We are a regional technical workshop that builds equipment to order for individual army units.
They need a radio-controlled tracked cargo robot to carry supplies over ground where people now carry them on their backs.

1. Carry 150 kg of mixed stores in an open load space at least 900 x 700 mm and 170 mm deep, its floor no more than 600 mm above the ground.
2. Reach 4 km/h on the level, turn on the spot, and climb and hold on a 20 degree slope, all fully loaded.
3. Mean ground pressure below 15 kPa when loaded; at least 120 mm of ground clearance between the tracks.
4. Two hours' work at a mean draw of 900 W. The system must be 48 V, to suit our chargers.
5. No more than 1.7 m long and 1.15 m wide, for our trailers, and no more than 200 kg empty.
6. The remote operator must see ahead and behind from at least 1.1 m up.
7. A stop control within reach at each end. If the radio link is lost, drive must be cut within 0.5 s.
8. A dead vehicle must roll when pushed or towed. The front must take our towing eye, 40 mm across and 20 mm thick, on a 12 mm pin. Handholds at both ends must bear 1,000 N.
9. It works and stands outdoors in rain and mud. Battery, drives and wiring must be reachable from above.
10. We expect 30 a year. It may be lost in use, so it belongs at the cheap end. Wearing parts must come from ordinary dealers.
11. We are a tube and sheet-metal shop with a small machine shop. There is no money for moulds or castings, and two people assemble with hand tools.

**Design reasoning**

**What the slope and the turn ask**

The pieces add up to about 178 kg empty, so I size the drive for 328 kg loaded, or 3,220 N. On 20 degrees gravity takes 1,100 N, and rolling resistance at 10% adds about 300 N. Shared by two sprockets of 72.3 mm pitch radius, that is 51 N m each. Holding still takes 40 N m.

A turn on the spot drags the tracks sideways. With 630 mm between the end road rollers, 770 mm between track centres and a friction of 0.8, each track must push 0.8 x 3,220 x 630 / (4 x 770) = 527 N. With rolling resistance that makes about 50 N m. One motor per track therefore steers as well as drives. A single motor with steering clutches would save a controller but add a gearbox that this shop can't make cheaply.

**Running gear from the snowmobile dealer**

Moulded tracks of our own are out of the question. An endless snowmobile belt 230 mm wide, with 46 pitches of 50.5 mm, and 130 mm rubber rollers are dealers' parts. Mean pressure is 3,220 / (2 x 0.23 x 0.63) = 11.1 kPa. At walking pace I leave out springs: they would add pivots and wear, and the load is stores, not people.

Each side frame is two 60 x 40 x 2 tubes lying flat, one above the other, joined by short posts. Roller axles are welded straight under the lower tube, with a roller on each side of it, so the belt's guide lugs run between the rollers. If half the loaded weight lands on one roller, the 24 mm axle sees 1,610 N x 36.5 mm = 59 N m where the rail's flat ends, or 43 MPa.

The front idlers sit on a folded channel that slides on the upper tube. An M12 nut pushes it forward and two M10 bolts clamp it. It goes 15 mm forward for belt stretch and 72 mm back, so that the guide lugs can pass over the sprocket teeth when an endless belt is changed.

**Keeping the motors out of the mud**

A motor on the sprocket's own axis would save a chain. But the motor is 130 mm across its fins and the sprocket axis is only 222 mm up, so it would hang 70 mm below the hull's floor. I put the gear motors inside the hull, 144 mm above the sprockets, and come down by 08B-1 chain, 14 to 38 teeth. The planetary reducer gives 10:1, so the whole ratio is 27.1:1.

The motor's 2.5 N m becomes 2.5 x 27.1 x 0.9 = 61 N m, against the 51 needed. The controllers' set current limit allows about 70 N m in turns. At 4,400 rpm the sprocket makes 162 rpm, and with nine pitches a turn that is 4.4 km/h. The 2 N m brake on each motor's tail holds 54 N m against the 40 asked. At peak the chain pulls 70 / 0.0769 = 910 N, light work for this size.

With reducer and brake each motor is too long for two to stand end to end across the bay. The left one stands 134.5 mm further forward, which leaves 4.5 mm between the fins, and its chain has 58 links against 50. Each motor slides on slotted holes, and a jack screw tightens its chain. Shims beside the pinion bring the chain into line.

The sprocket shaft is 25 mm C45 in two 6205 bearings. One thick tube is welded to its arm and then bored from both ends, so that weld can't spoil the seats. The track pulls 82 mm outside the arm and the chain 95 mm inside it, so the arm is closed tube with a 4 mm wall. A belt load of 2,000 N acts 39.5 mm outside the bearing and bends the shaft to 51 MPa. Doubled for the press fit and the keyway, that is about 100, against some 250 that C45 bears in rotating bending.

The track sprockets are turned and milled from cast nylon rod, which needs no mould. The chain wheels are stock 38-tooth plates, bored to 45 mm and drilled for the hub's six screws. Discs of our own would be lighter, but no dealer could replace them when they wear. A spare plate needs the same boring and drilling.

**A stepped hull with the load on top**

The hull is 2 mm sheet, laser-cut and folded into two troughs. The rear bay is 380 mm wide, so that the chains run outside it, with 9 mm between its wall and the shaft's end washers. The front bay widens to 510 mm for the battery and switchgear. Five M8 bolts hold the hull to the underframe.

I could let the load rest on the lids, but every jolt would then work the seals. The tray instead hangs its six forked lugs on bolts in the hull's cross walls. Loosen the bolts a turn, lift the tray off, and both bays open from above. The long lid has toggle latches. The short one is held down by rubber buffers under the tray.

The front handle is 42 x 2.5 tube. With 1,000 N at one end, 270 mm beyond the strut, it sees 270 N m, or 93 MPa, against S235's yield of 235. Its struts run to posts on the front wall. The rear struts have no posts, which is cheaper, but they would pull on the rear wall's 2 mm sheet alone. A 4 mm plate lies behind each foot, welded to the rear wall and the side wall. Together they are about 4.5 times as strong in bending as the sheet.

The right post carries a bolted mast with a camera in each sloping end of its head. The left one carries the control aerial. The mast head and the electronics box are sintered nylon, as 30 a year pays for no tool.

**Stopping, and moving it dead**

The rear stop button and a signal-loss relay are in series with the contactor and the brakes. A second button on the mast head breaks that relay's coil circuit. A hardware watchdog drops the relay 0.2 s after data ends. Two pull handles in the rear wall release the brakes and lock with a twist. A square tube under the front wall ends in a jaw with a 12 mm pin.

Cables cross the bulkhead in grommets, with phase and signal leads kept apart. A fan behind a louvre cools the motors, and air and water leave through slots in the drive bay's floor.

**Order of work**

Weld and paint the underframe, hull and tray separately. Fit the rollers, shafts and wheels, then lower the hull between the chain wheels. The motors and chains follow, then the tracks with the idlers drawn back, the electrics and mast, and then the battery. Try the stop circuit with the tracks off the floor before the lids and tray go on.

**Against the brief**

1. The frame and drive are sized for 150 kg; the tray's floor is to be load-tested. The load space is 1,036 x 787 mm between the rims and 193 mm deep, with its floor at 504 mm: met.
2. Speed is 4.4 km/h: met by calculation. Slope and turning torque are met by calculation, with grip to be tested. I estimate that the loaded robot rears at 64 N m per sprocket on the level, leaving out some 2 N m for the last 5 kg of battery, which the skid and the rear mast will take back. The mixer board therefore ramps the drive and stops at 60. On the slope it rears at 64 x cos 20 = 60, so no margin is left there, and a high load makes it worse. To be tested, and as a safe climb missed: a skid at the rear must stop it from going over backwards. Its place has to be worked out for the highest load, and it must clear the ground where a 20 degree slope begins.
3. Ground pressure is 11.1 kPa: met as a mean. Clearance is 139 mm, at the chain wheels: met. The chain guards will use up part of the 19 mm to spare.
4. The 48 V, 50 Ah pack holds 2,400 Wh against 1,800: met by calculation when new. Worn down to 80%, it still holds 2,400 x 0.8 = 1,920 Wh, but with under 7% to spare that isn't shown to be enough. A 40 Ah pack would be 5 kg lighter, but worn that far it would hold only 1,536 Wh. The worn pack has little left for cold: its run in frost is to be tested, and the wear at which it must be replaced worked out from that. It charges at 54.6 V and 8 A; whether our chargers give that has to be checked.
5. Length is 1,534 mm, and width 1,010 mm over the front handle: met. Mass is about 178 kg by the sum: below 200, to be weighed. The skid, the rear mast and the chain guards will add more, out of 22 kg in hand. Even at 200 kg empty the slope would ask 51 x 350 / 328 = 54 N m per sprocket, within the 60 allowed.
6. The cameras sit at about 1,270 mm: met for height, and for the view ahead, where the front handle and its struts stand low in the picture. But even the empty tray hides the ground for about 1.1 m behind the rear handle, and piled stores hide more: the view behind is missed. The rear camera must have its own mast behind the tray, at least 1.1 m up, though that hinders loading there. The mast's foot, the camera's housing and the way of its cable to the video sender have to be worked out.
7. Stops at both ends, about 0.3 m in from the front and 0.1 m in from the rear: met. Link loss cuts drive after the receiver's own delay, 0.2 s, and the drop-out of relay and contactor. The receiver's delay isn't known yet: it must be had from the maker, the whole timed against 0.5 s, and a slower receiver changed.
8. Brake release: provided. The 40 x 20 mm towing eye goes into a tube 44 mm square inside, on a 12 mm pin: met. The effort to push it through the gears is to be tested. The front handle's tube is strong enough by calculation, but both handles pull on 2 mm walls, of which only the rear one has backing plates: to be tested, and the front one must get plates too if it gives.
9. Access from above: met, once the tray is unloaded and lifted off. The lids have foam gaskets, but the drive bay is open below, so spray there is to be tested, and the sealing of motors and brakes settled with their maker. The chains have no guard: cheap and easy to clean, but they collect mud and can catch fingers, so safety there is missed. Each needs a sheet guard that unbolts for cleaning and leaves 120 mm of clearance. The hub passes through the guard's outer side, so it must be split there; the joint and the fixings have to be worked out.
10. Cost: not costed, so the cheap end isn't shown; parts and hours must be priced for 30 a year before release. Belts, rollers, chains, chain wheels and bearings are dealers' parts, but the track sprockets also wear, and we make those ourselves: partly missed. They must be bought too, as nine-tooth snowmobile drive sprockets of the belt's pitch. Whether dealers stock that sprocket has to be checked, and its fit on our hub worked out.
11. No moulds or castings: met. Hand-tool assembly is to be proved on the first one.

The model that follows doesn't have the skid, the rear camera's mast, the chain guards and the bought track sprockets yet. All of them must be in before we release it.

design.py (build123d, millimetres) builds the pieces and their assembly, and ends with product, the parts list, where each made piece names the folder of its shop programs. Part 1 of 4:

FILE: design.py
"""Tracked cargo robot. X runs forward from the sprocket axis, Y to the left, Z up from the floor."""
import cmath
import math

from build123d import *


SIDES = (-1, 1)  # right, left
EDGE, LEAD_IN = 0.5, 0.8  # chamfers
M4_CLEAR, M5_CLEAR, M8_CLEAR = 4.5, 5.5, 9

# Track and rollers
TRACK_Y, TRACK_W, TRACK_T = 385, 230, 8
TRACK_PITCH, TRACK_ROWS = 50.5, 46
LUG_H, LUG_W, LUG_YS = 14, 28, (58, 97)
WINDOW_L, WINDOW_W = 30, 26
GUIDE_Y, GUIDE_W, GUIDE_H, GUIDE_FOOT, GUIDE_TIP = 36, 12, 14, 24, 10  # inner lugs that run between the rollers
ROLLER_D, ROLLER_W, ROLLER_OUT = 130, 35, 62.5  # the last from the middle of the track
ROLLER_Z = LUG_H + TRACK_T + ROLLER_D / 2
ROLLER_X, ROLLER_STEP = 142, 315
ROLLER_XS = [ROLLER_X + k * ROLLER_STEP for k in range(3)]
ROLLER_BEARING = (20, 47, 14)  # 6204
CAP_SPIGOT, CAP_BEAD, CAP_BEAD_H = 6, 0.4, 1.5  # the dust cap snaps into its roller
AXLE_D, AXLE_L, JOURNAL_D = 24, 147, 19.98
AXLE_SHOULDER = ROLLER_OUT - ROLLER_BEARING[2] / 2
GROOVE_D, GROOVE_W = 19, 1.3  # DIN 471 circlip 20 x 1.2
GROOVE_AT = ROLLER_OUT + ROLLER_BEARING[2] / 2 + 0.1

# Underframe, of 60 x 40 x 2 tube
TUBE_W, TUBE_H, TUBE_T = 60, 40, 2
RAIL_X = ROLLER_X - AXLE_D / 2
RAIL_L = 2 * ROLLER_STEP + AXLE_D
RAIL_Z = ROLLER_Z + AXLE_D / 2  # underside of the lower rail
POST_L, POST_H, POST_T, POST_VENT = 120, 48, 3, 10
DECK_Z = RAIL_Z + 2 * TUBE_H + POST_H  # top of the underframe
CROSS_XS, CROSS_L = (185, 650), 2 * TRACK_Y - TUBE_W
VENT_D = 5  # vents and drains of closed tubes
BOSS_D, BOSS_PLAY, BOSS_L, BOSS_Y = 18, 0.1, 14, 150  # M8 weld bosses, their beads dressed flush
HITCH_W, HITCH_T, HITCH_L = 50, 3, 342
HITCH_X = CROSS_XS[1] + TUBE_W / 2
JAW_L, JAW_H, JAW_R = 46, 38, 7
HITCH_BOSS, HITCH_PIN = 232, 321  # along the hitch tube
PIN_D, PIN_PLAY, PIN_L, PIN_TIP, PIN_HEAD = 12, 0.5, 62, 1.5, (16, 22, 26)
PIN_HOLE, CLIP_HOLE = 54, 3  # for the R-clip

# Idler adjuster
CARRIER_T, CARRIER_R, CARRIER_H = 4, 4, 40
CARRIER_W = TUBE_W + 1 + 2 * CARRIER_T
CARRIER_X, CARRIER_INNER_X = 666, 754  # rear ends of the outer and the inner flange
IDLER_X, IDLER_Z = 878, DECK_Z + CARRIER_T / 2
ADJUST = (-72, 15)  # back to slip the track's guide lugs over teeth and rollers, forward for 1% of stretch
CLAMP_XS, CLAMP_HOLE = (700, 770), 11
NUT_BAR = (90, 48, 10)  # reaches to within 4 mm of the side walls of the rail
KEEPER_X = sum(CLAMP_XS) / 2  # an M5 screw holds the nut bar up while the clamp bolts are out
EAR_X, EAR_T, EAR_H, EAR_W = 682, 6, 30, 24
LUG_X, LUG_T, STUD_X, STUD_L = 580, 12, 570, 140
STUD_OUT, STUD_Z = 52, DECK_Z - TUBE_H / 2  # the first from the middle of the rail

# Sprocket shaft; all Y are distances from the middle of the hull
SPROCKET_Z, SPROCKET_TEETH, SPROCKET_D = 222, 9, 175
PITCH_R = SPROCKET_TEETH * TRACK_PITCH / math.tau
ROOT_R = PITCH_R - TRACK_T / 2
TOOTH_W, TOOTH_BASE, TOOTH_TIP, TOOTH_FILLET = 22, 24, 9, 6
RIM_W, RIM_D, RIM_FOOT_D, WEB_T, DISH_DS = 48, 128, 135, 14, (92, 116)
RIB_POCKET_D, RIB_POCKET_R, RIB_POCKET_DEPTH = 16, 54, 16
HUB_L, HUB_D, HUB_NOSE, SPIGOT_L = 32, 45, (31, 2), 7  # the keyway runs out through the nose
HUB_PLAY, SPROCKET_PLAY, HUB_KEYWAY = 0.04, 0.2, 3.3
HUB_FLANGE_D, HUB_FLANGE_T, HUB_PCD, HUB_SCREWS = 90, 9, 70, 6
PLATE_T = 3
SHAFT_BEARING = (25, 52, 15)  # 6205
HOUSING_D, HOUSING_L, HOUSING_BORE = 70, 116, 45
HOUSING_Y = TRACK_Y - WEB_T / 2 - HUB_L + SPIGOT_L - HOUSING_L / 2
SEAT_D, SEAT_FLOAT = 51.99, 0.15  # the seats are this much deeper than the rings, so that the hubs put no preload on them
SHAFT_L, SEAT_L, COLLAR_LENGTH = HOUSING_L + 2 * HUB_L - 1, HOUSING_L - 1, HOUSING_L - 2 * SHAFT_BEARING[2]
SHAFT_DS = (30, 25.01, 24.97)  # collar, bearing seats, hub seats
KEY, KEY_DEPTH, KEY_AT = (8, 7, 30), 4, HOUSING_L / 2 + HUB_L / 2  # DIN 6885 AB in an open keyway: 72 MPa at peak torque
END_THREAD = 18  # depth of M8 in the shaft's ends
WASHER_D, WASHER_T, SINK_D = 36, 6, 18
ARM_T, ARM_Y, ARM_NOSE = 4, 303, 14  # the nose is sawn back from a feather edge
ARM_REACH, ARM_DROP = CROSS_XS[0] - TUBE_W / 2, SPROCKET_Z - DECK_Z + TUBE_H / 2

# Chain stage, 08B-1
CHAIN_PITCH, CHAIN_ROLLER, CHAIN_TOOTH = 12.7, 8.51, 7.2
TOOTH_RELIEF, RELIEF_ANGLE = 1.65, 30  # on both sides of the teeth, to ISO 606
PINION_TEETH, WHEEL_TEETH = 14, 38
CHAIN_LINKS = (50, 58)
WHEEL_T = CHAIN_TOOTH  # a stock plate wheel
WHEEL_Y = HOUSING_Y - HOUSING_L / 2 - HUB_L + SPIGOT_L  # outer face of the chain wheel
CHAIN_Y = WHEEL_Y - CHAIN_TOOTH / 2
PINION_Z, PINION_L = SPROCKET_Z + 144.2, 19
PINION_BORE, PINION_KEY, PINION_KEY_DEPTH, PINION_KEYWAY = 20, (6, 6, 22), 3.5, 2.8  # DIN 6885 AB: 60 MPa at peak torque
SHIM_D, SHIM_T, SHIM_PLAY, SHIMS = 30, 1, 0.2, 2  # so many on each side of the pinion; they change sides to line up the chain
PINION_STACK = PINION_L + 2 * SHIMS * SHIM_T
PINION_XS = (0, 134.5)  # the gear motors are too long to stand end to end, so the left one is set forward

# Hull, of 2 mm sheet
SHEET, BEND_R = 2, 2
REAR_X, SEAM_X, FRONT_X = -138, 290, 930
DRIVE_W, HULL_W, RIM_Z = 380, 510, 470
HULL_H, FLOOR_Z = RIM_Z - DECK_Z, DECK_Z + SHEET
FLANGE_W = 20  # of the bulkhead
STRIP_H = 20  # along the top of the drive bay's sides
SHAFT_SLOT_W, SHAFT_SLOT = 28, (-8, 28)  # about the pinion's axis
HULL_BOLT_HOLE = 10
HULL_BOLTS = [(x, side * BOSS_Y) for x in CROSS_XS for side in SIDES] + [(HITCH_X + HITCH_BOSS, 0)]
END_BOSS, MIDDLE_BOSS, TRAY_BOSS_OUT, TRAY_BOLT_PITCH = (160, 425), (236, 452), 5, 1.25  # three pairs carry the tray
TRAY_BOSSES = [(REAR_X, *END_BOSS, -1), (SEAM_X, *MIDDLE_BOSS, -1), (FRONT_X, *END_BOSS, 1)]  # the last: the way they face
BAY_DRAIN_D, BAY_DRAINS = 6, (590, 480)  # in the corners of the equipment bay's floor
OUTLET_X, OUTLET, OUTLET_PITCH, OUTLETS = 250, (56, 6), 12, 21  # air and water leave the drive bay through its floor
GROMMET_HOLE = 30
GROMMETS = [(0, 443), (-22, 310), (22, 310), (-100, 310), (100, 310)]  # supply, phases, signals
STOP_AT, ISOLATOR_AT, CHARGE_AT, FAN_AT = (-105, 375), (100, 330), (-104, 280), (0, 338)  # in the rear wall
FAN_S, FAN_T, FAN_FLANGE, FAN_BORE, FAN_HUB, FAN_SCREWS, LOUVRE_T = 120, 25, 4, 115.6, 42, 105, 3  # 120 mm axial fan
PANEL_HOLE, CHARGE_HOLE = 22.3, 20.3
STOP_TRAVEL, STOP_BLOCK, STOP_DEEP, ISOLATOR_STUD, ISOLATOR_DEEP, CHARGE_DEEP = 5, 19, 47, 12, 46, 12
LATCH_X, LATCH_Z, LATCH_RIVETS, RIVET_HOLE = 605, 424, (-18, -72), 5.2  # a latch on each side

# Gear motor and its mount
MOTOR_FLANGE, MOTOR_FLANGE_T, MOTOR_BOLTS = 120, 11, 100
MOTOR_D, MOTOR_L, FIN_D, REDUCER_L, REDUCER_RATIO = 107, 135, 130, 62, 10
BRAKE_D, BRAKE_L, BRAKE_PCD, BRAKE_PLUG = 76, 32, 66, 20
LEVER_L, LEVER_T = 114, 3  # the brake's hand release, which a handle in the rear wall pulls
RELEASE_TRAVEL, RELEASE_HOLE, RELEASE_DEEP = 30, 10.5, 45
MOUNT_W, MOUNT_T, MOUNT_TOP, MOUNT_TRAVEL = 140, 4, 446, 8
SEAL_PLATE_T, SEAL_D, SEAL_GAP, WALL_GASKET_T = 10, 40, 3.5, 5
MOTOR_Y = DRIVE_W / 2 - SHEET - SEAL_GAP - SEAL_PLATE_T - MOUNT_T
JACK_Y, JACK_THREAD = MOTOR_Y + MOUNT_T + SEAL_PLATE_T / 2, 22
PINION_Y = WHEEL_Y - PINION_L
RELEASE_AT = (REDUCER_L + MOTOR_L + BRAKE_L + LEVER_T / 2 - MOTOR_Y, PINION_Z - LEVER_L)

# Handles, posts and mast
HANDLE_D, HANDLE_T = 42, 2.5
FRONT_HANDLE, FRONT_HANDLE_L, FRONT_SLOPE = (1226, 561), 1010, 45
REAR_HANDLE, REAR_HANDLE_L, REAR_SLOPE = (-266, 420), 610, 48
FRONT_STRUT_L = (FRONT_HANDLE[0] - FRONT_X - TUBE_W) / math.cos(math.radians(FRONT_SLOPE))
REAR_STRUT_L = (REAR_X - REAR_HANDLE[0]) / math.cos(math.radians(REAR_SLOPE))
STRUT_SHORT = 8  # the struts end this short of the handles' axes
REAR_STRUT_Y = (DRIVE_W - TUBE_W) / 2
FRONT_SUMP_Z, REAR_SUMP_Z = (  # the lowest points inside the struts' feet
    z - length * math.sin(math.radians(slope)) - (h / 2 - TUBE_T) / math.cos(math.radians(slope))
    for (_, z), length, h, slope in ((FRONT_HANDLE, FRONT_STRUT_L, TUBE_W, FRONT_SLOPE), (REAR_HANDLE, REAR_STRUT_L, TUBE_H, REAR_SLOPE)))
STRUT_DRAIN_D = 8  # rain that enters a front strut beside the handle runs out through its corner post
STRUT_DRAIN_Z = math.floor(FRONT_SUMP_Z + STRUT_DRAIN_D / 2)
STRUT_VENT_Z = math.floor(REAR_SUMP_Z + VENT_D / 2)  # the rear struts vent through the rear wall
BACKING_W, BACKING_H, BACKING_T, BACKING_DROP = 64, 76, 4, 13  # plates behind the rear struts' feet; the last from the vent down to their lower edge
CORNER_X, CORNER_Y, CORNER_H = FRONT_X + TUBE_W / 2, (HULL_W - TUBE_H) / 2, 168
CAP_T, CAP_HOLE, CAP_HOLE_X = 5, 13, 8
CAP_Z = DECK_Z + CORNER_H + CAP_T
GLAND_Z, GLAND_HOLE, GLAND_ROOM = 330, 12.3, 24
SOCKET_D, SOCKET_BORE, SOCKET_L, SOCKET_SCREWS = 42.4, 32.4, 70, (20, 55)
MAST_D, MAST_T, MAST_JOINT_Z, HEAD_Z = 32, 2, 864, 1240
MAST_SPIGOT, SPIGOT_TIP = (27.7, 20, 90), 1  # outside, bore, length
PLUG_WELD_D, PLUG_WELD_Z = 8, MAST_JOINT_Z - CAP_Z - 25  # holds the spigot, and leaves the joint face clean
MAST_SCREW_UP, HEAD_SCREW_DOWN, MAST_LEAD_X = 25, 12, 6  # cross bolts, and the lead beside them
HEAD_L, HEAD_W, HEAD_H, HEAD_FOOT, HEAD_WALL, HEAD_CHAMFER = 190, 44, 75, 80, 3, 1
COLLAR_D, COLLAR_L = 42, 25
HOOD_T, HOOD_PLAY, HOOD_END_H, HOOD_DRIP_H = 1.5, 0.5, 20, 8  # the head's aluminium lid
BODY_L, BODY_W = HEAD_L - 2 * (HOOD_T + HOOD_PLAY), HEAD_W - 2 * HOOD_T  # of the head inside that lid
HEAD_SCREWS, CHEEK_SCREW_Z, HEAD_BOSS_D = [(a * 87, b * 14) for a in SIDES for b in SIDES], 68, 9
CAMERA_ZS, LENS_L, VISOR_L = (38, 27.5), 10, 8  # rear and front camera
AERIAL_X, SENDER_X, SENDER_SCREWS = -75, 36, (-18, 18)
AERIAL_STUD, WHIP_STUD = 14, 22
MAST_STOP_AT, MAST_STOP_HOLE, MAST_STOP_TRAVEL, MAST_STOP_DEEP = (-17, 33), 16.2, 4, 34  # a stop button on the head's left side
PILOT_D = 2.3  # for 2.9 mm thread-forming screws
WHIP_X, WHIP_L, WHIP_WIRE, TIE_ZS = CORNER_X + CAP_HOLE_X, 1200, 5.5, (300, 560, 740, 830, 920, 1000, 1150)

# Battery and switchgear
BATTERY, BATTERY_X = (400, 260, 150), 690
BATTERY_GRIP = (110, 24, 30)  # a recess in each long side
PAD_T, PAD_FITTED, PAD_L, PAD_Y, CRADLE_H, CRADLE_WINDOW = 8, 6.4, 40, 107, 40, (370, 164)
BATTERY_Z = FLOOR_Z + SHEET + PAD_FITTED
POLE_X, POLE_Y, POLE_H, CHARGE_PLUG_Y = -180, 60, 16, -110
STRAP_W, STRAP_T, STRAP_FOOT, STRAP_STUD_Y = 30, 3, 42, 160
STRAP_XS = (BATTERY_X - 130, BATTERY_X + 130)
STRAP_H = BATTERY_Z + BATTERY[2] + PAD_FITTED + STRAP_T - FLOOR_Z
SHELF_X, SHELF_W, SHELF_L, SHELF_H, CLINCH_HOLE = 405, 124, 460, 22, 6.4
SHELF_Z, SHELF_SCREWS, FOOT_T = FLOOR_Z + SHELF_H, 80, 5
SHELF_YS = dict(minus=-185, right=-140, plus=-100, left=-70, resistor=-42, contactor=0, main=60, small=88, relay=119, converter=175)
FUSE_STUD, BUS_STUDS, STUD_TOP = 20, (-24, -8, 8, 24), 32
CONTACTOR_STUD, CONTACTOR_TOP, PLUG_Y, PLUG_TOP = 13, 72, 30, 42
RELAY_TAB_X, RELAY_TAB_Y = 20, 7
CONTROLLER, CONTROLLER_HOLES, CONTROLLER_Y, CONTROLLER_Z = (149, 83, 41), (166, 56), 150, 405

# Electronics box on the left wall, and the mixer board in it
BOX, BOX_WALL, BOX_X, BOX_Z, BOX_EARS = (184, 114, 36), 3, 480, 405, 202
BOX_SCREWS = [(a * 86, b * 51) for a in SIDES for b in SIDES]
BOARD, BOARD_AT, BOARD_T, BOARD_Z = (144, 72), (-11, 7), 1.6, 10
BOARD_HOLES = [(x, y) for x in (-66, 0, 66) for y in (-14, 31)]
PORTS = dict(right=-61, left=-41, right_brake=-23, left_brake=-6, stop=11, coil=28, supply=45, mast=62)  # along the board's lower edge
PORT_Z, RECEIVER, RECEIVER_X, RECEIVER_PLUG, SMA_L = 15, (20, 44, 17), 72, (60, 14), 9
GRIP_HOLE, GRIP_FLATS, GRIP_PANEL, GRIP_CORD = 10, 9, 2, 5  # strain relief bushing

# Lids and tray, of 1.5 mm sheet
THIN, SKIRT_H = 1.5, 26
LID_PLAY, LID_END_PLAY, LID_GAP = 4, 2, 1  # beside the hull, for rivet tails and rim strips; at its ends; at the joint
GASKET_T, GASKET_FITTED, GASKET_W, GASKET_EDGE = 8, 5, 18, 0.5  # it reaches out to the skirts, and so lies across the walls' edges
LID_JOINT_X, LID_Z = SEAM_X + FLANGE_W / 2, RIM_Z + GASKET_FITTED
DRIVE_LID = (LID_JOINT_X - LID_GAP - REAR_X + LID_END_PLAY, DRIVE_W + 2 * LID_PLAY)
LONG_LID = (FRONT_X + LID_END_PLAY - LID_JOINT_X - LID_GAP, HULL_W + 2 * LID_PLAY)
LID_RIB_L, LID_RIB_H, LID_RIB_W = 470, 18, 12  # an angle under the long lid's plain edge holds that edge down on its gasket
LID_RIB_X = GASKET_EDGE + GASKET_W + 2 * THIN  # from that edge, with room for the weld beside the gasket
CATCH_X, CATCH_DOWN, CATCH_RIVETS = LATCH_X - LID_JOINT_X - LID_GAP, 20 + GASKET_FITTED, (13, 22)
TRAY_LUG_W, TRAY_LUG_T, TRAY_LUG_PLAY, FORK_L, FORK_MOUTH = 40, 5, 0.5, 16, 19  # forks that sit on the tray bolts
TRAY_L, TRAY_W, TRAY_H = FRONT_X - REAR_X + 2 * (TRAY_BOSS_OUT + TRAY_LUG_PLAY), 830, 195
RIM_TUBE, RIB_TUBE = 20, 15
LONG_RIM_L, SHORT_RIM_L = TRAY_L - 2 * THIN, TRAY_W - 2 * (THIN + RIM_TUBE)
RIB_L = TRAY_H - RIM_TUBE - THIN - BEND_R
BUFFER_D, BUFFER_H, BUFFER_Y = 14, 6, 175  # rubber feet under the first two bearers hold the short lid down
TRAY_X, TRAY_Z = (REAR_X + FRONT_X) / 2, LID_Z + THIN + BUFFER_H + RIM_TUBE  # the middle of its underside, in use
TRAY_LUG_XS = [x + way * (TRAY_BOSS_OUT + TRAY_LUG_PLAY) - TRAY_X for x, _, _, way in TRAY_BOSSES]  # their faces towards the bosses
BEARER_L = 800  # four, which stand clear of the lids; all but the third carry lugs
BEARER_XS = [TRAY_LUG_XS[0] + RIM_TUBE / 2, TRAY_LUG_XS[1] - TRAY_LUG_T - RIM_TUBE / 2, LATCH_X - TRAY_X, TRAY_LUG_XS[2] - RIM_TUBE / 2]
EYE_W, EYE_T, EYE_HOLE, EYE_DROP, EYE_Y = 40, 4, 20, 34, 375  # lashing eyes under the tray's corners
DRAIN_D, DRAINS = 8, (960, 800)  # in the tray's floor
TRAY_AT, DRIVE_LID_AT, LONG_LID_X, LONG_LID_LEAN = (TRAY_X, 1420), (720, 1780), -95, (38, 2.1, 0)

UP = (Align.CENTER, Align.CENTER, Align.MIN)
DOWN = (Align.CENTER, Align.CENTER, Align.MAX)
STAND = (Align.CENTER, Align.MIN)


# ---------------------------------------------------------------- sections and outlines
def box_section(w, h, wall):
    with BuildSketch() as section:
        RectangleRounded(w, h, 2 * wall)
        RectangleRounded(w - 2 * wall, h - 2 * wall, wall, mode=Mode.SUBTRACT)
    return section.sketch


def channel_section(w, h, t, r):
    """A folded U that stands on the X axis."""
    with BuildSketch() as section:
        with Locations((0, h)):
            RectangleRounded(w, 2 * h, r + t)
            RectangleRounded(w - 2 * t, 2 * (h - t), r, mode=Mode.SUBTRACT)
            Rectangle(w, h, align=STAND, mode=Mode.SUBTRACT)
    return section.sketch


def flange_section(h, t, r):
    """A bend that leaves a sheet's edge along X and turns up, with its leg."""
    with BuildSketch() as section:
        add(channel_section(4 * (r + t), h, t, r).moved(Pos(-(r + t), 0)))
        Rectangle(r + t, h, align=(Align.MIN, Align.MIN), mode=Mode.INTERSECT)
    return section.sketch


def wall_outline(width, height):
    """An end wall that fits inside a folded U."""
    with BuildSketch() as wall:
        Rectangle(width, height, align=STAND)
        fillet(wall.vertices().group_by(Axis.Y)[0], BEND_R)
    return wall.sketch


def pitch_radius(teeth):
    return CHAIN_PITCH / 2 / math.sin(math.pi / teeth)


def tip_radius(teeth):
    return round(pitch_radius(teeth) + 2.5, 1)


def chain_gap(teeth):
    """The gap between two teeth for 08B-1 chain, to ISO 606; it opens along X."""
    seat, flank = 0.505 * CHAIN_ROLLER, 0.12 * CHAIN_ROLLER * (teeth + 2)
    middle, way = Vector(pitch_radius(teeth), 0), Vector(-1, 0).rotate(Axis.Z, 45 / teeth - 70)
    with BuildSketch() as gap:
        with BuildLine():
            root = ThreePointArc(middle + Vector(way.X, -way.Y) * seat, middle - Vector(seat, 0), middle + way * seat)
            side = JernArc(root @ 1, root % 1, flank, math.degrees(5.2 / flank))
            tip = side @ 1
            Polyline(tip, tip + Vector(12, 0), (tip.X + 12, -tip.Y), (tip.X, -tip.Y))
            mirror(side, Plane.XZ)
        make_face()
    return gap.sketch


def chain_rim(teeth, z=0):
    """Half the section of a disc for chain teeth, whose sides are relieved towards the tip."""
    tip, run = tip_radius(teeth), TOOTH_RELIEF / math.tan(math.radians(RELIEF_ANGLE))
    with BuildSketch(Plane.XZ * Pos(0, z)) as rim:
        Polygon((0, 0), (tip - run, 0), (tip, TOOTH_RELIEF), (tip, CHAIN_TOOTH - TOOTH_RELIEF), (tip - run, CHAIN_TOOTH), (0, CHAIN_TOOTH), align=None)
    return rim.sketch


def track_gap():
    """The gap between two teeth of the track sprocket; it opens along X."""
    tip_r, half = SPROCKET_D / 2, 180 / SPROCKET_TEETH
    base = Vector(math.sqrt(ROOT_R**2 - (TOOTH_BASE / 2) ** 2), -TOOTH_BASE / 2).rotate(Axis.Z, half)
    tip = Vector(tip_r + 0.5, -TOOTH_TIP / 2).rotate(Axis.Z, half)
    with BuildSketch() as gap:
        with BuildLine():
            ThreePointArc((base.X, -base.Y), (ROOT_R, 0), base)
            Polyline(base, tip, (tip_r + 14, tip.Y), (tip_r + 14, -tip.Y), (tip.X, -tip.Y), (base.X, -base.Y))
        make_face()
        fillet(gap.vertices().group_by(Axis.X)[0], TOOTH_FILLET)
    return gap.sketch


def belt_edges(wheels, grow=0):
    """Arc and straight run for each wheel (x, z, radius, ...) of a belt, anticlockwise."""
    middles, radii = [Vector(w[0], w[1]) for w in wheels], [w[2] + grow for w in wheels]
    ways, edges = [], []
    for k, middle in enumerate(middles):
        span = middles[(k + 1) % len(wheels)] - middle
        ways.append(math.degrees(math.atan2(span.Y, span.X) - math.acos((radii[k] - radii[(k + 1) % len(wheels)]) / span.length)))
    on = lambda k, angle: middles[k] + Vector(radii[k], 0).rotate(Axis.Z, angle)
    for k, way in enumerate(ways):
        wrap = (way - ways[k - 1]) % 360
        edges.append(Edge.make_three_point_arc(on(k, way - wrap), on(k, way - wrap / 2), on(k, way)))
        edges.append(Edge.make_line(on(k, way), on((k + 1) % len(wheels), way)))
    return edges


def belt_places(wheels, count, steps=1):
    """Places along a belt of so many pitches, from the rear of its first wheel (x, z, radius, pitches in a turn)."""
    edges = belt_edges(wheels)
    wraps = [arc.length / (math.tau * w[2]) * w[3] for arc, w in zip(edges[::2], wheels)]
    pitch = sum(run.length for run in edges[1::2]) / (count - sum(wraps))
    shares = [wraps[k // 2] if k % 2 == 0 else edge.length / pitch for k, edge in enumerate(edges)]
    first = edges[0] @ 0 - Vector(*wheels[0][:2])
    start = (math.pi - math.atan2(first.Y, first.X)) / math.tau * wheels[0][3]
    places = []
    for n in range(count * steps):
        s, k = (start + n / steps) % count, 0
        while s > shares[k]:
            s, k = s - shares[k], k + 1
        way = edges[k] % (s / shares[k])
        places.append(Location(edges[k] @ (s / shares[k]), (0, 0, math.degrees(math.atan2(way.Y, way.X)))))
    return places


def chain_pins(k):
    wheels = [(0, SPROCKET_Z, pitch_radius(WHEEL_TEETH), WHEEL_TEETH), (PINION_XS[k], PINION_Z, pitch_radius(PINION_TEETH), PINION_TEETH)]
    return [place.position for place in belt_places(wheels, CHAIN_LINKS[k])]


def pinion_turn(k):
    """The angle at which a gap of the pinion takes a roller of its chain."""
    middle = Vector(PINION_XS[k], PINION_Z)
    pin = max(chain_pins(k), key=lambda p: (p - Vector(0, SPROCKET_Z)).length) - middle
    return math.degrees(math.atan2(pin.Y, pin.X))


# ---------------------------------------------------------------- underframe
def make_lower_rail():
    with BuildPart() as rail:
        extrude(Plane.YZ * box_section(TUBE_W, TUBE_H, TUBE_T), RAIL_L)
    return rail.part


def make_upper_rail():
    with BuildPart() as rail:
        extrude(Plane.YZ * box_section(TUBE_W, TUBE_H, TUBE_T), RAIL_L)
        with Locations(*[(x - RAIL_X, 0, TUBE_H / 2) for x in CLAMP_XS]):
            Hole(CLAMP_HOLE / 2, 2 * TUBE_T)
        with Locations((KEEPER_X - RAIL_X, 0, TUBE_H / 2)):
            Hole(M5_CLEAR / 2, 2 * TUBE_T)
    return rail.part


def make_frame_post():
    with BuildPart() as post:
        extrude(box_section(POST_L, TUBE_W, POST_T), POST_H)
        with Locations(Plane.XZ.offset(-TUBE_W / 2) * Pos(0, POST_VENT)):
            Cylinder(VENT_D / 2, 4 * POST_T, mode=Mode.SUBTRACT)
    return post.part


def make_cross_member():
    with BuildPart() as member:
        extrude(Plane.YZ * box_section(TUBE_W, TUBE_H, TUBE_T), CROSS_L / 2, both=True)
        with Locations(*[(side * BOSS_Y, 0, TUBE_H / 2) for side in SIDES]):
            Hole(BOSS_D / 2, 2 * TUBE_T)
        with Locations((0, 0, -TUBE_H / 2)):
            Cylinder(VENT_D / 2, 4 * TUBE_T, mode=Mode.SUBTRACT)
    return member.part


def make_weld_boss():
    with BuildPart() as boss:
        Cylinder((BOSS_D - BOSS_PLAY) / 2, BOSS_L, align=DOWN)
        chamfer(boss.edges().filter_by(GeomType.CIRCLE), EDGE)
        Hole(4)  # M8
    return boss.part


def hitch_jaw():
    """The mouth of the towing jaw, seen from the side."""
    with BuildSketch() as jaw:
        with BuildLine():
            centre = Vector(HITCH_L - JAW_L + JAW_R, 0)
            lip = Vector(HITCH_L, JAW_H / 2) - centre
            touch = centre + lip.normalized().rotate(Axis.Z, math.degrees(math.acos(JAW_R / lip.length))) * JAW_R
            ThreePointArc((touch.X, -touch.Y), (HITCH_L - JAW_L, 0), touch)
            Polyline(touch, (HITCH_L, JAW_H / 2), (HITCH_L + 20, JAW_H / 2), (HITCH_L + 20, -JAW_H / 2), (HITCH_L, -JAW_H / 2), (touch.X, -touch.Y))
        make_face()
    return jaw.sketch


def make_hitch_tube():
    with BuildPart() as tube:
        extrude(Plane.YZ * box_section(HITCH_W, HITCH_W, HITCH_T), HITCH_L)
        extrude(Plane.XZ * hitch_jaw(), HITCH_W, both=True, mode=Mode.SUBTRACT)
        with Locations((HITCH_BOSS, 0, HITCH_W / 2)):
            Hole(BOSS_D / 2, 2 * HITCH_T)
        with Locations((HITCH_PIN, 0, 0)):
            Hole((PIN_D + PIN_PLAY) / 2)
    return tube.part


def make_hitch_pin():
    with BuildPart() as pin:
        Cylinder(PIN_D / 2, PIN_L, align=DOWN)
        Cone(PIN_HEAD[0] / 2, PIN_HEAD[1] / 2, PIN_HEAD[2], align=UP)
        chamfer(pin.edges().group_by(Axis.Z)[0], PIN_TIP)
        with Locations(Plane.YZ * Pos(0, -PIN_HOLE)):
            Hole(CLIP_HOLE / 2)
    return pin.part


def make_axle():
    with BuildPart() as axle:
        Cylinder(AXLE_D / 2, 2 * AXLE_SHOULDER)
        Cylinder(JOURNAL_D / 2, AXLE_L)
        chamfer(axle.edges().group_by(Axis.Z)[0] + axle.edges().group_by(Axis.Z)[-1], LEAD_IN)
        with BuildSketch(*[Plane.XY.offset(side * (GROOVE_AT + GROOVE_W / 2)) for side in SIDES]):
            Circle(AXLE_D / 2)
            Circle(GROOVE_D / 2, mode=Mode.SUBTRACT)
        extrude(amount=GROOVE_W / 2, both=True, mode=Mode.SUBTRACT)
    return axle.part


def make_bearing_housing():
    with BuildPart() as housing:
        Cylinder(HOUSING_D / 2, HOUSING_L)
        Hole(HOUSING_BORE / 2)
        with Locations(*[(0, 0, side * HOUSING_L / 2) for side in SIDES]):
            Cylinder(SEAT_D / 2, 2 * (SHAFT_BEARING[2] + SEAT_FLOAT), mode=Mode.SUBTRACT)
        chamfer(housing.edges().group_by(Axis.Z)[0] + housing.edges().group_by(Axis.Z)[-1], LEAD_IN)
    return housing.part


def make_housing_arm():
    """A closed tube, since track and chain twist it with 200 N m; the origin lies on the housing's axis."""
    with BuildPart() as arm:
        extrude(Plane.YZ.offset(ARM_NOSE) * Pos(0, -ARM_DROP) * box_section(TUBE_W, TUBE_H, ARM_T), ARM_REACH - ARM_NOSE)
        with Locations(Plane.XZ):
            Hole(HOUSING_D / 2)
        with Locations((ARM_REACH / 2, 0, -ARM_DROP - TUBE_H / 2)):
            Cylinder(VENT_D / 2, 3 * ARM_T, mode=Mode.SUBTRACT)
    return arm.part


def make_right_carrier():
    """The channel that slides on the upper rail; the origin lies on the rail's top, under the idler's axis."""
    rear, nose, flat = CARRIER_X - IDLER_X, -AXLE_D / 2, CARRIER_W / 2 - CARRIER_T - CARRIER_R
    saddle = IDLER_Z - DECK_Z - AXLE_D / 2
    with BuildPart() as carrier:
        extrude(Plane((rear, 0, CARRIER_T), (0, -1, 0), (1, 0, 0)) * channel_section(CARRIER_W, CARRIER_H, CARRIER_T, CARRIER_R), AXLE_D / 2 - rear)
        with BuildSketch(Plane.XZ):  # the axle lies against the web, on the flanges' noses
            with Locations((nose, saddle)):
                Rectangle(2 * AXLE_D, 2 * AXLE_D, align=(Align.MIN, Align.MIN))
            Polygon((AXLE_D / 2, saddle - 8), (AXLE_D / 2, CARRIER_T - CARRIER_H), (-AXLE_D, CARRIER_T - CARRIER_H), align=None)
        extrude(amount=CARRIER_W, both=True, mode=Mode.SUBTRACT)
        with Locations((rear, flat - CARRIER_T, 0)):  # clears the cross member
            Box(CARRIER_INNER_X - CARRIER_X, CARRIER_W, 3 * CARRIER_H, align=(Align.MIN, Align.MIN, Align.CENTER), mode=Mode.SUBTRACT)
        with BuildSketch():  # one slot for both clamp bolts and the keeper screw's head
            with Locations((KEEPER_X - IDLER_X - sum(ADJUST) / 2, 0)):
                SlotCenterToCenter(CLAMP_XS[1] - CLAMP_XS[0] + ADJUST[1] - ADJUST[0] - 1, CLAMP_HOLE)
        extrude(amount=CARRIER_T, mode=Mode.SUBTRACT)
    return carrier.part


def make_left_carrier():
    with BuildPart() as carrier:
        add(mirror(make_right_carrier(), Plane.XZ, mode=Mode.PRIVATE))
    return carrier.part


def ear_outline(root, hole):
    """A plate that stands out beside the rail; the origin lies on the stud's axis."""
    with BuildSketch() as ear:
        with Locations((root - STUD_OUT, 0)):
            Rectangle(STUD_OUT - root + EAR_W / 2, EAR_H, align=(Align.MIN, Align.CENTER))
        fillet(ear.vertices().group_by(Axis.X)[-1], 6)
        Circle(hole / 2, mode=Mode.SUBTRACT)
    return ear.sketch


def make_carrier_ear():
    with BuildPart() as ear:
        extrude(ear_outline(CARRIER_W / 2, 13), EAR_T / 2, both=True)
    return ear.part


def make_stud_lug():
    with BuildPart() as lug:
        extrude(ear_outline(TUBE_W / 2, 12), LUG_T / 2, both=True)  # M12
    return lug.part


def make_nut_bar():
    with BuildPart() as bar:
        with BuildSketch():
            RectangleRounded(*NUT_BAR[:2], 5)
            with GridLocations(CLAMP_XS[1] - CLAMP_XS[0], 0, 2, 1):
                Circle(5, mode=Mode.SUBTRACT)  # M10
            Circle(2.5, mode=Mode.SUBTRACT)  # M5
        extrude(amount=NUT_BAR[2])
    return bar.part


# ---------------------------------------------------------------- sprocket shaft
def make_sprocket_shaft():
    with BuildPart() as shaft:
        for d, length in zip(SHAFT_DS, (COLLAR_LENGTH, SEAT_L, SHAFT_L)):
            Cylinder(d / 2, length)
        chamfer(shaft.edges().group_by(Axis.Z)[0] + shaft.edges().group_by(Axis.Z)[-1], LEAD_IN)
        with BuildSketch(Plane.YZ.offset(SHAFT_BEARING[0] / 2 - KEY_DEPTH)):
            with GridLocations(0, 2 * KEY_AT + KEY[0], 1, 2):
                SlotCenterToCenter(KEY[2], KEY[0], rotation=90)
        extrude(amount=KEY[1], mode=Mode.SUBTRACT)
        with Locations(Plane.XY.offset(SHAFT_L / 2), Plane.YX.offset(SHAFT_L / 2)):
            Hole(4, END_THREAD)  # M8
            Hole(3.4, END_THREAD + 4)
    return shaft.part


def make_hub():
    """Carries the chain wheel or the track sprocket; its nose bears on the bearing's inner ring at z = 0."""
    with BuildPart() as hub:
        Cylinder(HUB_NOSE[0] / 2, HUB_NOSE[1], align=UP)
        with Locations((0, 0, HUB_NOSE[1])):
            Cylinder((HUB_D - HUB_PLAY) / 2, HUB_L - HUB_NOSE[1], align=UP)
        with Locations((0, 0, HUB_L - SPIGOT_L)):
            Cylinder(HUB_FLANGE_D / 2, HUB_FLANGE_T, align=DOWN)
        Hole(SHAFT_BEARING[0] / 2)
        chamfer(hub.edges().group_by(Axis.Z)[-1] + hub.edges().group_by(Axis.Z)[0].sort_by(SortBy.RADIUS)[:1], EDGE)
        Box(SHAFT_BEARING[0] / 2 + HUB_KEYWAY, KEY[0], HUB_L, align=(Align.MIN, Align.CENTER, Align.MIN), mode=Mode.SUBTRACT)
        with PolarLocations(HUB_PCD / 2, HUB_SCREWS):
            Hole(4)  # M8
    return hub.part


def make_end_washer():
    with BuildPart() as washer:
        Cylinder(WASHER_D / 2, WASHER_T, align=DOWN)
        CounterSinkHole(M8_CLEAR / 2, SINK_D / 2, counter_sink_angle=90)  # ISO 10642 M8
    return washer.part


def make_chain_wheel():
    """A stock plate wheel, bored and drilled for the hub."""
    with BuildPart() as wheel:
        revolve(chain_rim(WHEEL_TEETH), Axis.Z)
        with BuildSketch():
            with PolarLocations(0, WHEEL_TEETH):
                add(chain_gap(WHEEL_TEETH))
            with PolarLocations(HUB_PCD / 2, HUB_SCREWS):
                Circle(M8_CLEAR / 2)
            Circle(HUB_D / 2)
        extrude(amount=WHEEL_T, mode=Mode.SUBTRACT)
    return wheel.part


def make_track_sprocket():
    with BuildPart() as sprocket:
        with BuildSketch(Plane.XZ):
            half = [((HUB_D + SPROCKET_PLAY) / 2, WEB_T / 2), (DISH_DS[0] / 2, WEB_T / 2), (DISH_DS[1] / 2, RIM_W / 2), (RIM_D / 2, RIM_W / 2), (RIM_FOOT_D / 2, TOOTH_W / 2), (SPROCKET_D / 2, TOOTH_W / 2)]
            Polygon(*[(r, -z) for r, z in half], *half[::-1], align=None)
        revolve(axis=Axis.Z)
        with BuildSketch():
            with PolarLocations(0, SPROCKET_TEETH, 180 / SPROCKET_TEETH):
                add(track_gap())
            with PolarLocations(HUB_PCD / 2, HUB_SCREWS):
                Circle(M8_CLEAR / 2)
        extrude(amount=RIM_W, both=True, mode=Mode.SUBTRACT)
        with BuildSketch(Plane.XY.offset(RIM_W / 2)):  # pockets leave a rib under each tooth
            with PolarLocations(RIB_POCKET_R, SPROCKET_TEETH, 180 / SPROCKET_TEETH):
                Circle(RIB_POCKET_D / 2)
        extrude(amount=-RIB_POCKET_DEPTH, mode=Mode.SUBTRACT)
    return sprocket.part


def make_sprocket_plate():
    with BuildPart() as plate:
        Cylinder(HUB_FLANGE_D / 2, PLATE_T, align=UP)
        with PolarLocations(HUB_PCD / 2, HUB_SCREWS):
            Hole(M8_CLEAR / 2)
    return plate.part


def make_pinion_shim():
    with BuildPart() as shim:
        with BuildSketch():
            Circle(SHIM_D / 2)
            Circle((PINION_BORE + SHIM_PLAY) / 2, mode=Mode.SUBTRACT)
            Rectangle(PINION_BORE / 2 + PINION_KEYWAY, PINION_KEY[0] + 2 * SHIM_PLAY, align=(Align.MIN, Align.CENTER), mode=Mode.SUBTRACT)
        extrude(amount=SHIM_T)
    return shim.part


# ---------------------------------------------------------------- hull; shells have their origin under the floor at x = 0
def make_drive_bay_shell():
    with BuildPart() as shell:
        extrude(Plane.YZ.offset(REAR_X) * channel_section(DRIVE_W, HULL_H, SHEET, BEND_R), SEAM_X - REAR_X)
        for side, x in zip(SIDES, PINION_XS):
            with BuildSketch(Plane.XZ.offset(-side * DRIVE_W / 2)):
                with Locations((x, PINION_Z - DECK_Z + sum(SHAFT_SLOT) / 2)):
                    SlotCenterToCenter(SHAFT_SLOT[1] - SHAFT_SLOT[0], SHAFT_SLOT_W, rotation=90)
            extrude(amount=2 * SHEET, both=True, mode=Mode.SUBTRACT)
        with Locations(*[at for at in HULL_BOLTS if at[0] < SEAM_X]):
            Hole(HULL_BOLT_HOLE / 2)
        with BuildSketch():
            with Locations((OUTLET_X, 0)):
                with GridLocations(0, OUTLET_PITCH, 1, OUTLETS):
                    SlotOverall(*OUTLET)
        extrude(amount=SHEET, mode=Mode.SUBTRACT)
    return shell.part


def make_rim_strip():
    with BuildPart() as strip:
        Box(SEAM_X - REAR_X, STRIP_H, SHEET, align=UP)
    return strip.part


def make_equipment_bay_shell():
    with BuildPart() as shell:
        extrude(Plane.YZ.offset(SEAM_X) * channel_section(HULL_W, HULL_H, SHEET, BEND_R), FRONT_X - SEAM_X)
        with Locations(*[at for at in HULL_BOLTS if at[0] > SEAM_X]):
            Hole(HULL_BOLT_HOLE / 2)
        with Locations(((SEAM_X + FRONT_X) / 2, 0)):
            with GridLocations(*BAY_DRAINS, 2, 2):
                Hole(BAY_DRAIN_D / 2)
        with Locations(*[Plane.XZ * Pos(LATCH_X, LATCH_Z - DECK_Z + z) for z in LATCH_RIVETS]):
            Hole(RIVET_HOLE / 2)
    return shell.part


def make_rear_wall():
    holes = [(STOP_AT, PANEL_HOLE), (ISOLATOR_AT, PANEL_HOLE), (CHARGE_AT, CHARGE_HOLE), (FAN_AT, FAN_BORE)]
    holes += [((side * y, z), d) for (y, z), d in ((END_BOSS, BOSS_D), (RELEASE_AT, RELEASE_HOLE), ((REAR_STRUT_Y, STRUT_VENT_Z), VENT_D)) for side in SIDES]
    with BuildPart() as wall:
        extrude(wall_outline(DRIVE_W - 2 * SHEET, RIM_Z - FLOOR_Z), SHEET)
        for (y, z), d in holes:
            with Locations((y, z - FLOOR_Z)):
                Hole(d / 2)
        with Locations((FAN_AT[0], FAN_AT[1] - FLOOR_Z)):
            with GridLocations(FAN_SCREWS, FAN_SCREWS, 2, 2):
                Hole(M4_CLEAR / 2)
    return wall.part


def make_bulkhead():
    width, flat = HULL_W - 2 * SHEET, RIM_Z - FLOOR_Z - SHEET - BEND_R
    with BuildPart() as bulkhead:
        extrude(wall_outline(width, flat), SHEET)
        extrude(Plane.YZ * Pos(flat, 0) * flange_section(FLANGE_W, SHEET, BEND_R), width / 2, both=True)
        with Locations(*[(y, z - FLOOR_Z) for y, z in GROMMETS]):
            Hole(GROMMET_HOLE / 2)
        with Locations(*[(side * MIDDLE_BOSS[0], MIDDLE_BOSS[1] - FLOOR_Z, SHEET) for side in SIDES]):
            Hole(BOSS_D / 2, SHEET)
    return bulkhead.part


def make_front_wall():
    with BuildPart() as wall:
        extrude(wall_outline(HULL_W - 2 * SHEET, RIM_Z - FLOOR_Z), SHEET)
        with Locations(*[(side * CORNER_Y, GLAND_Z - FLOOR_Z) for side in SIDES]):
            Hole(GLAND_HOLE / 2)
        with Locations(*[(side * END_BOSS[0], END_BOSS[1] - FLOOR_Z) for side in SIDES]):
            Hole(BOSS_D / 2)
    return wall.part


def make_motor_plate():
    """Stands on the floor beside the wall; the origin lies on the pinion's axis."""
    with BuildPart() as plate:
        with BuildSketch():
            with Locations((0, FLOOR_Z - PINION_Z)):
                Rectangle(MOUNT_W, MOUNT_TOP - FLOOR_Z, align=STAND)
            SlotCenterToCenter(2 * MOUNT_TRAVEL, SEAL_D + 2, rotation=90, mode=Mode.SUBTRACT)
            with GridLocations(MOTOR_BOLTS, MOTOR_BOLTS, 2, 2):
                SlotCenterToCenter(2 * MOUNT_TRAVEL, 9, rotation=90, mode=Mode.SUBTRACT)
        extrude(amount=MOUNT_T)
    return plate.part


def make_jack_bridge():
    """Ties the motor plate to the wall, and carries the screw that tightens the chain."""
    with BuildPart() as bridge:
        Box(MOUNT_W, DRIVE_W / 2 - SHEET - MOTOR_Y, MOUNT_T, align=(Align.CENTER, Align.MIN, Align.MIN))
        with Locations((0, JACK_Y - MOTOR_Y)):
            Hole(3.3)
    return bridge.part


def make_seal_plate():
    """Takes the motor's bolts and the lip seal, and slides with them behind the slot in the wall."""
    with BuildPart() as plate:
        with BuildSketch():
            RectangleRounded(MOTOR_FLANGE, MOTOR_FLANGE, 10)
        extrude(amount=SEAL_PLATE_T / 2, both=True)
        Hole(SEAL_D / 2)
        chamfer(plate.edges().filter_by(GeomType.CIRCLE).filter_by(lambda e: e.radius == SEAL_D / 2), EDGE)
        with GridLocations(MOTOR_BOLTS, MOTOR_BOLTS, 2, 2):
            Hole(4)  # M8
        with Locations(Plane.ZX.offset(MOTOR_FLANGE / 2)):
            Hole(3, JACK_THREAD)  # M6
            Hole(2.5, JACK_THREAD + 4)
    return plate.part


def make_wall_gasket():
    with BuildPart() as gasket:
        with BuildSketch():
            RectangleRounded(70, MOTOR_FLANGE, 10)
            SlotOverall(100, SEAL_D + 4, rotation=90, mode=Mode.SUBTRACT)
        extrude(amount=WALL_GASKET_T)
    return gasket.part


def make_corner_post():
    with BuildPart() as post:
        extrude(box_section(TUBE_W, TUBE_H, TUBE_T), CORNER_H)
        with Locations(Plane.YZ.offset(-TUBE_W / 2) * Pos(0, GLAND_Z - DECK_Z)):
            Cylinder(GLAND_ROOM / 2, 4 * TUBE_T, mode=Mode.SUBTRACT)
        with Locations(Plane.YZ.offset(TUBE_W / 2) * Pos(0, STRUT_DRAIN_Z - DECK_Z)):
            Hole(STRUT_DRAIN_D / 2, 2 * TUBE_T)
    return post.part


def make_post_cap():
    with BuildPart() as cap:
        with BuildSketch():
            RectangleRounded(TUBE_W, TUBE_H, 2 * TUBE_T)
            with Locations((CAP_HOLE_X, 0)):
                Circle(CAP_HOLE / 2, mode=Mode.SUBTRACT)
        extrude(amount=CAP_T)
    return cap.part


def strut(w, h, length, slope):
    """A tube along X, coped for the handle at the origin and mitred to an upright face at the far end."""
    with BuildPart() as tube:
        extrude(Plane.YZ.offset(STRUT_SHORT) * box_section(w, h, TUBE_T), length + h)
        split(bisect_by=Plane((length, 0, 0), z_dir=Vector(-1, 0, 0).rotate(Axis.Y, -slope)))
        with Locations(Plane.XZ):
            Hole(HANDLE_D / 2)
    return tube.part


def make_front_strut():
    return strut(TUBE_H, TUBE_W, FRONT_STRUT_L, FRONT_SLOPE)


def make_rear_strut():
    return strut(TUBE_W, TUBE_H, REAR_STRUT_L, REAR_SLOPE)


def make_strut_backing():
    """Lies inside the rear wall, behind a strut's foot, and reaches to the side wall; the origin lies on the strut's vent."""
    with BuildPart() as plate:
        with BuildSketch():
            with Locations((DRIVE_W / 2 - SHEET - REAR_STRUT_Y, -BACKING_DROP)):
                Rectangle(BACKING_W, BACKING_H, align=(Align.MAX, Align.MIN))
            Circle(VENT_D / 2, mode=Mode.SUBTRACT)
        extrude(amount=BACKING_T / 2, both=True)
    return plate.part


def handle(length):
    with BuildPart() as tube:
        Cylinder(HANDLE_D / 2, length)
        Hole(HANDLE_D / 2 - HANDLE_T)
    return tube.part


def make_front_handle():
    return handle(FRONT_HANDLE_L)


def make_rear_handle():
    return handle(REAR_HANDLE_L)


def make_battery_cradle():
    with BuildPart() as cradle:
        extrude(Plane.XZ * channel_section(BATTERY[0] + 2 + 2 * SHEET, CRADLE_H, SHEET, BEND_R), BATTERY[1] / 2, both=True)
        with BuildSketch():
            RectangleRounded(*CRADLE_WINDOW, 10)
        extrude(amount=SHEET, mode=Mode.SUBTRACT)
    return cradle.part


def make_battery_strap():
    width = BATTERY[1] + 4 + 2 * STRAP_T
    with BuildPart() as strap:
        with BuildSketch(Plane.YZ):
            with Locations(Location((0, STRAP_H), 180)):
                add(channel_section(width, STRAP_H - 2 * STRAP_T, STRAP_T, STRAP_T))
            with Locations(Location((width / 2 - STRAP_T, 2 * STRAP_T), -90)):
                add(flange_section(STRAP_FOOT, STRAP_T, STRAP_T))
            mirror(about=Plane.YZ)
        extrude(amount=STRAP_W / 2, both=True)
        with GridLocations(0, 2 * STRAP_STUD_Y, 1, 2):
            Hole(4.25)
    return strap.part


def make_battery_pad():
    with BuildPart() as pad:
        Box(STRAP_W, PAD_L, PAD_T, align=UP)
    return pad.part


def make_switchgear_shelf():
    with BuildPart() as shelf:
        extrude(Plane((0, 0, 0), (1, 0, 0), (0, 1, 0)) * channel_section(SHELF_W, SHELF_H, SHEET, BEND_R), SHELF_L / 2, both=True)
        with Locations(*[(side * SHELF_SCREWS / 2, y) for y in SHELF_YS.values() for side in SIDES]):
            Hole(CLINCH_HOLE / 2)
    return shelf.part

# ---------------------------------------------------------------- mast
def make_mast_socket():
    with BuildPart() as socket:
        Cylinder(SOCKET_D / 2, SOCKET_L, align=UP)
        Hole(SOCKET_BORE / 2)
        chamfer(socket.edges().group_by(Axis.Z)[-1], LEAD_IN)
        with Locations(*[Plane.ZX.offset(SOCKET_D / 2) * Pos(z, 0) for z in SOCKET_SCREWS]):
            Hole(2.5, SOCKET_D / 2)  # M5
    return socket.part


def make_lower_mast():
    with BuildPart() as mast:
        Cylinder(MAST_D / 2, MAST_JOINT_Z - CAP_Z, align=UP)
        Hole(MAST_D / 2 - MAST_T)
        with Locations(Plane.ZX.offset(MAST_D / 2) * Pos(PLUG_WELD_Z, 0)):
            Hole(PLUG_WELD_D / 2, MAST_D / 2)
    return mast.part


def make_mast_spigot():
    with BuildPart() as spigot:
        Cylinder(MAST_SPIGOT[0] / 2, MAST_SPIGOT[2])
        chamfer(spigot.edges().filter_by(GeomType.CIRCLE), SPIGOT_TIP)
        Hole(MAST_SPIGOT[1] / 2)
        with Locations(Plane.ZX * Pos(MAST_SCREW_UP, 0)):
            Hole(M5_CLEAR / 2)
    return spigot.part


def make_upper_mast():
    length = HEAD_Z - MAST_JOINT_Z
    with BuildPart() as mast:
        Cylinder(MAST_D / 2, length, align=UP)
        Hole(MAST_D / 2 - MAST_T)
        with Locations(*[Plane.ZX * Pos(z, 0) for z in (MAST_SCREW_UP, length - HEAD_SCREW_DOWN)]):
            Hole(M5_CLEAR / 2)
    return mast.part


def camera_planes():
    """On the sloping ends of the mast head, looking out."""
    return [Plane((side * (HEAD_FOOT / 2 + z), 0, z), (0, 1, 0), (side, 0, -1)) for side, z in zip(SIDES, CAMERA_ZS)]


def head_outline(length):
    """The mast head from the side; its ends slope at 45 degrees."""
    half = [(HEAD_FOOT / 2, 0), (length / 2, (length - HEAD_FOOT) / 2), (length / 2, HEAD_H)]
    with BuildSketch(Plane.XZ) as outline:
        Polygon(*half, *[(-x, z) for x, z in half[::-1]], align=None)
    return outline.sketch


def make_mast_head():
    """Open at the top and on the right, where its lid closes it."""
    with BuildPart() as head:
        extrude(head_outline(BODY_L), BODY_W / 2, both=True)
        offset(amount=-HEAD_WALL, openings=[head.faces().sort_by(Axis.Z)[-1], head.faces().sort_by(Axis.Y)[0]], kind=Kind.INTERSECTION)
        rim = head.edges().group_by(Axis.Z)[-1]
        chamfer([edge for axis in (Axis.X, Axis.Y) for k in (0, -1) for edge in rim.group_by(axis)[k]], HEAD_CHAMFER)  # clears the lid's bends
        with Locations(*[(x, y, HEAD_H) for x, y in HEAD_SCREWS]):
            Cylinder(HEAD_BOSS_D / 2, 14, align=DOWN)
            Hole(PILOT_D / 2, 11)
        with Locations(Plane.XZ.offset(BODY_W / 2) * Pos(0, CHEEK_SCREW_Z)):
            Cylinder(HEAD_BOSS_D / 2, BODY_W, align=DOWN)
            Hole(PILOT_D / 2, 11)
        with Locations((BODY_L / 2, 0, HEAD_H - HOOD_END_H - HOOD_PLAY)):  # visor over the front lens
            with Locations((-HEAD_WALL, 0)):
                Box(VISOR_L + HEAD_WALL, BODY_W, HEAD_WALL / 2, align=(Align.MIN, Align.CENTER, Align.MAX))
        Cylinder(COLLAR_D / 2, COLLAR_L, align=DOWN)
        Cylinder(MAST_D / 2 + 0.2, COLLAR_L, align=DOWN, mode=Mode.SUBTRACT)
        Cylinder(MAST_D / 2 - MAST_T - 2, 2 * HEAD_WALL, mode=Mode.SUBTRACT)
        with Locations(Plane.ZX * Pos(-HEAD_SCREW_DOWN, 0)):
            Hole(M5_CLEAR / 2)
        with Locations(*camera_planes()):
            Hole(6.2, 2 * HEAD_WALL)  # for the lenses
        with Locations(Plane.XZ * Pos(*MAST_STOP_AT)):
            Hole(MAST_STOP_HOLE / 2)
    return head.part


def make_head_lid():
    """Top and right cheek of the head, which shed the video sender's heat; the origin is the head's."""
    top, end, near, far = HEAD_H + HOOD_T, HEAD_L / 2 - 2 * HOOD_T, HOOD_T - BODY_W / 2, BODY_W / 2 + HOOD_PLAY - HOOD_T
    with BuildPart() as lid:
        with Locations((0, near, HEAD_H)):
            Box(2 * end, far - near, HOOD_T, align=(Align.CENTER, Align.MIN, Align.MIN))
        for y, side, height in ((near, -1, HEAD_H), (far, 1, HOOD_DRIP_H)):
            extrude(Plane((0, y, top), (0, side, 0), (-side, 0, 0)) * flange_section(height + HOOD_T, HOOD_T, HOOD_T), end, both=True)
        with BuildSketch(Plane.XZ):
            Rectangle(HEAD_L, HEAD_H, align=STAND)
            add(Plane.XZ.to_local_coords(head_outline(2 * end)), mode=Mode.SUBTRACT)
        extrude(amount=HEAD_W, mode=Mode.SUBTRACT)
        for side in SIDES:
            extrude(Plane((side * end, (near + far) / 2, top), (side, 0, 0), (0, side, 0)) * flange_section(HOOD_END_H + HOOD_T, HOOD_T, HOOD_T), (far - near) / 2, both=True)
        with Locations(*HEAD_SCREWS, *[(SENDER_X + x, 0) for x in SENDER_SCREWS]):
            Hole(1.7)
        with Locations((AERIAL_X, 0)):
            Hole(4.25)
        with Locations(Plane.XZ.offset(HEAD_W / 2) * Pos(0, CHEEK_SCREW_Z)):
            Hole(1.7, HOOD_T)
    return lid.part


# ---------------------------------------------------------------- electronics box
def box_ports():
    """Where the leads leave the box, on its lower face; the last is the aerial's."""
    return [Plane.XZ.offset(BOX[1] / 2) * Pos(x, PORT_Z) for x in [BOARD_AT[0] + x for x in PORTS.values()] + [RECEIVER_X]]


def make_electronics_box():
    with BuildPart() as box:
        with BuildSketch():
            RectangleRounded(*BOX[:2], 6)
        extrude(amount=BOX[2])
        offset(amount=-BOX_WALL, openings=box.faces().sort_by(Axis.Z)[-1])
        with BuildSketch():
            SlotCenterToCenter(BOX_EARS, 20)
            with GridLocations(BOX_EARS, 0, 2, 1):
                Circle(3.6, mode=Mode.SUBTRACT)
        extrude(amount=BOX_WALL)
        with Locations(*[(x, y, BOX[2]) for x, y in BOX_SCREWS]):
            Cylinder(4.5, BOX[2] - BOX_WALL, align=DOWN)
            Hole(PILOT_D / 2, 11)
        with Locations(*[(BOARD_AT[0] + x, BOARD_AT[1] + y, BOARD_Z) for x, y in BOARD_HOLES]):
            Cylinder(3.5, BOARD_Z - BOX_WALL, align=DOWN)
            Hole(PILOT_D / 2, BOARD_Z - 1.5)
        with BuildSketch(*box_ports()):
            Circle(GRIP_HOLE / 2)
            Rectangle(GRIP_HOLE, GRIP_FLATS, mode=Mode.INTERSECT)
        extrude(amount=-BOX_WALL, mode=Mode.SUBTRACT)
        with Locations(*[port * Pos(0, 0, -GRIP_PANEL) for port in box_ports()]):
            Cylinder(7, BOX_WALL - GRIP_PANEL, align=DOWN, mode=Mode.SUBTRACT)
    return box.part


def make_box_lid():
    with BuildPart() as lid:
        with BuildSketch():
            RectangleRounded(*BOX[:2], 6)
            with Locations(*BOX_SCREWS):
                Circle(1.8, mode=Mode.SUBTRACT)
        extrude(amount=BOX_WALL)
    return lid.part


def make_mixer_board():
    with BuildPart() as board:
        with BuildSketch():
            Rectangle(*BOARD)
            with Locations(*BOARD_HOLES):
                Circle(1.6, mode=Mode.SUBTRACT)
        extrude(amount=BOARD_T)
    return board.part


# ---------------------------------------------------------------- lids and tray
def lid(length, width, tongue):
    """A lid with three skirts; its plain edge lies at x = 0, and a tongue there reaches over the bulkhead."""
    skirt, end, edge = flange_section(SKIRT_H + THIN, THIN, THIN), length - THIN, width / 2 - THIN
    with BuildPart() as part:
        with BuildSketch():
            Rectangle(end, 2 * edge, align=(Align.MIN, Align.CENTER))
            if tongue:
                with GridLocations(0, 2 * edge, 1, 2):
                    Rectangle(2 * tongue, 2 * THIN, mode=Mode.SUBTRACT)
        extrude(amount=THIN)
        extrude(Plane((end, 0, THIN), (1, 0, 0), (0, 1, 0)) * skirt, edge, both=True)
        for side in SIDES:
            extrude(Plane(((end + tongue) / 2, side * edge, THIN), (0, side, 0), (-side, 0, 0)) * skirt, (end - tongue) / 2, both=True)
    return part.part


def make_drive_bay_lid():
    return lid(*DRIVE_LID, FLANGE_W / 2)


def make_equipment_bay_lid():
    with BuildPart() as part:
        add(lid(*LONG_LID, 0))
        with Locations(*[Plane.XZ * Pos(CATCH_X + side * CATCH_RIVETS[1] / 2, CATCH_RIVETS[0] - CATCH_DOWN) for side in SIDES]):
            Hole(RIVET_HOLE / 2)
    return part.part


def make_lid_rib():
    """The origin lies in the middle of the edge that is welded to the lid."""
    flat = LID_RIB_H - 2 * THIN
    with BuildPart() as rib:
        with BuildSketch():
            Rectangle(LID_RIB_L, flat, align=STAND)
        extrude(amount=THIN)
        extrude(Plane.YZ * Pos(flat, 0) * flange_section(LID_RIB_W, THIN, THIN), LID_RIB_L / 2, both=True)
    return rib.part


def lid_gasket(length, width):
    with BuildPart() as gasket:
        with BuildSketch():
            with Locations((length / 2, 0)):
                Rectangle(length - 2 * GASKET_EDGE, width - 2 * GASKET_EDGE)
                RectangleRounded(length - 2 * (GASKET_EDGE + GASKET_W), width - 2 * (GASKET_EDGE + GASKET_W), 6, mode=Mode.SUBTRACT)
        extrude(amount=-GASKET_T)
    return gasket.part


def make_drive_bay_gasket():
    return lid_gasket(*DRIVE_LID)


def make_equipment_bay_gasket():
    return lid_gasket(*LONG_LID)


def make_tray_pan():
    with BuildPart() as pan:
        extrude(Plane.YZ * channel_section(TRAY_W, TRAY_H, THIN, BEND_R), TRAY_L / 2, both=True)
        with GridLocations(*DRAINS, 2, 2):
            Hole(DRAIN_D / 2)
    return pan.part


def make_tray_end():
    with BuildPart() as end:
        extrude(wall_outline(TRAY_W - 2 * THIN, TRAY_H - THIN), THIN / 2, both=True)
    return end.part


def square_tube(size, length):
    with BuildPart() as tube:
        extrude(Plane.YZ * box_section(size, size, THIN), length / 2, both=True)
    return tube.part


def make_long_rim():
    return square_tube(RIM_TUBE, LONG_RIM_L)


def make_short_rim():
    return square_tube(RIM_TUBE, SHORT_RIM_L)
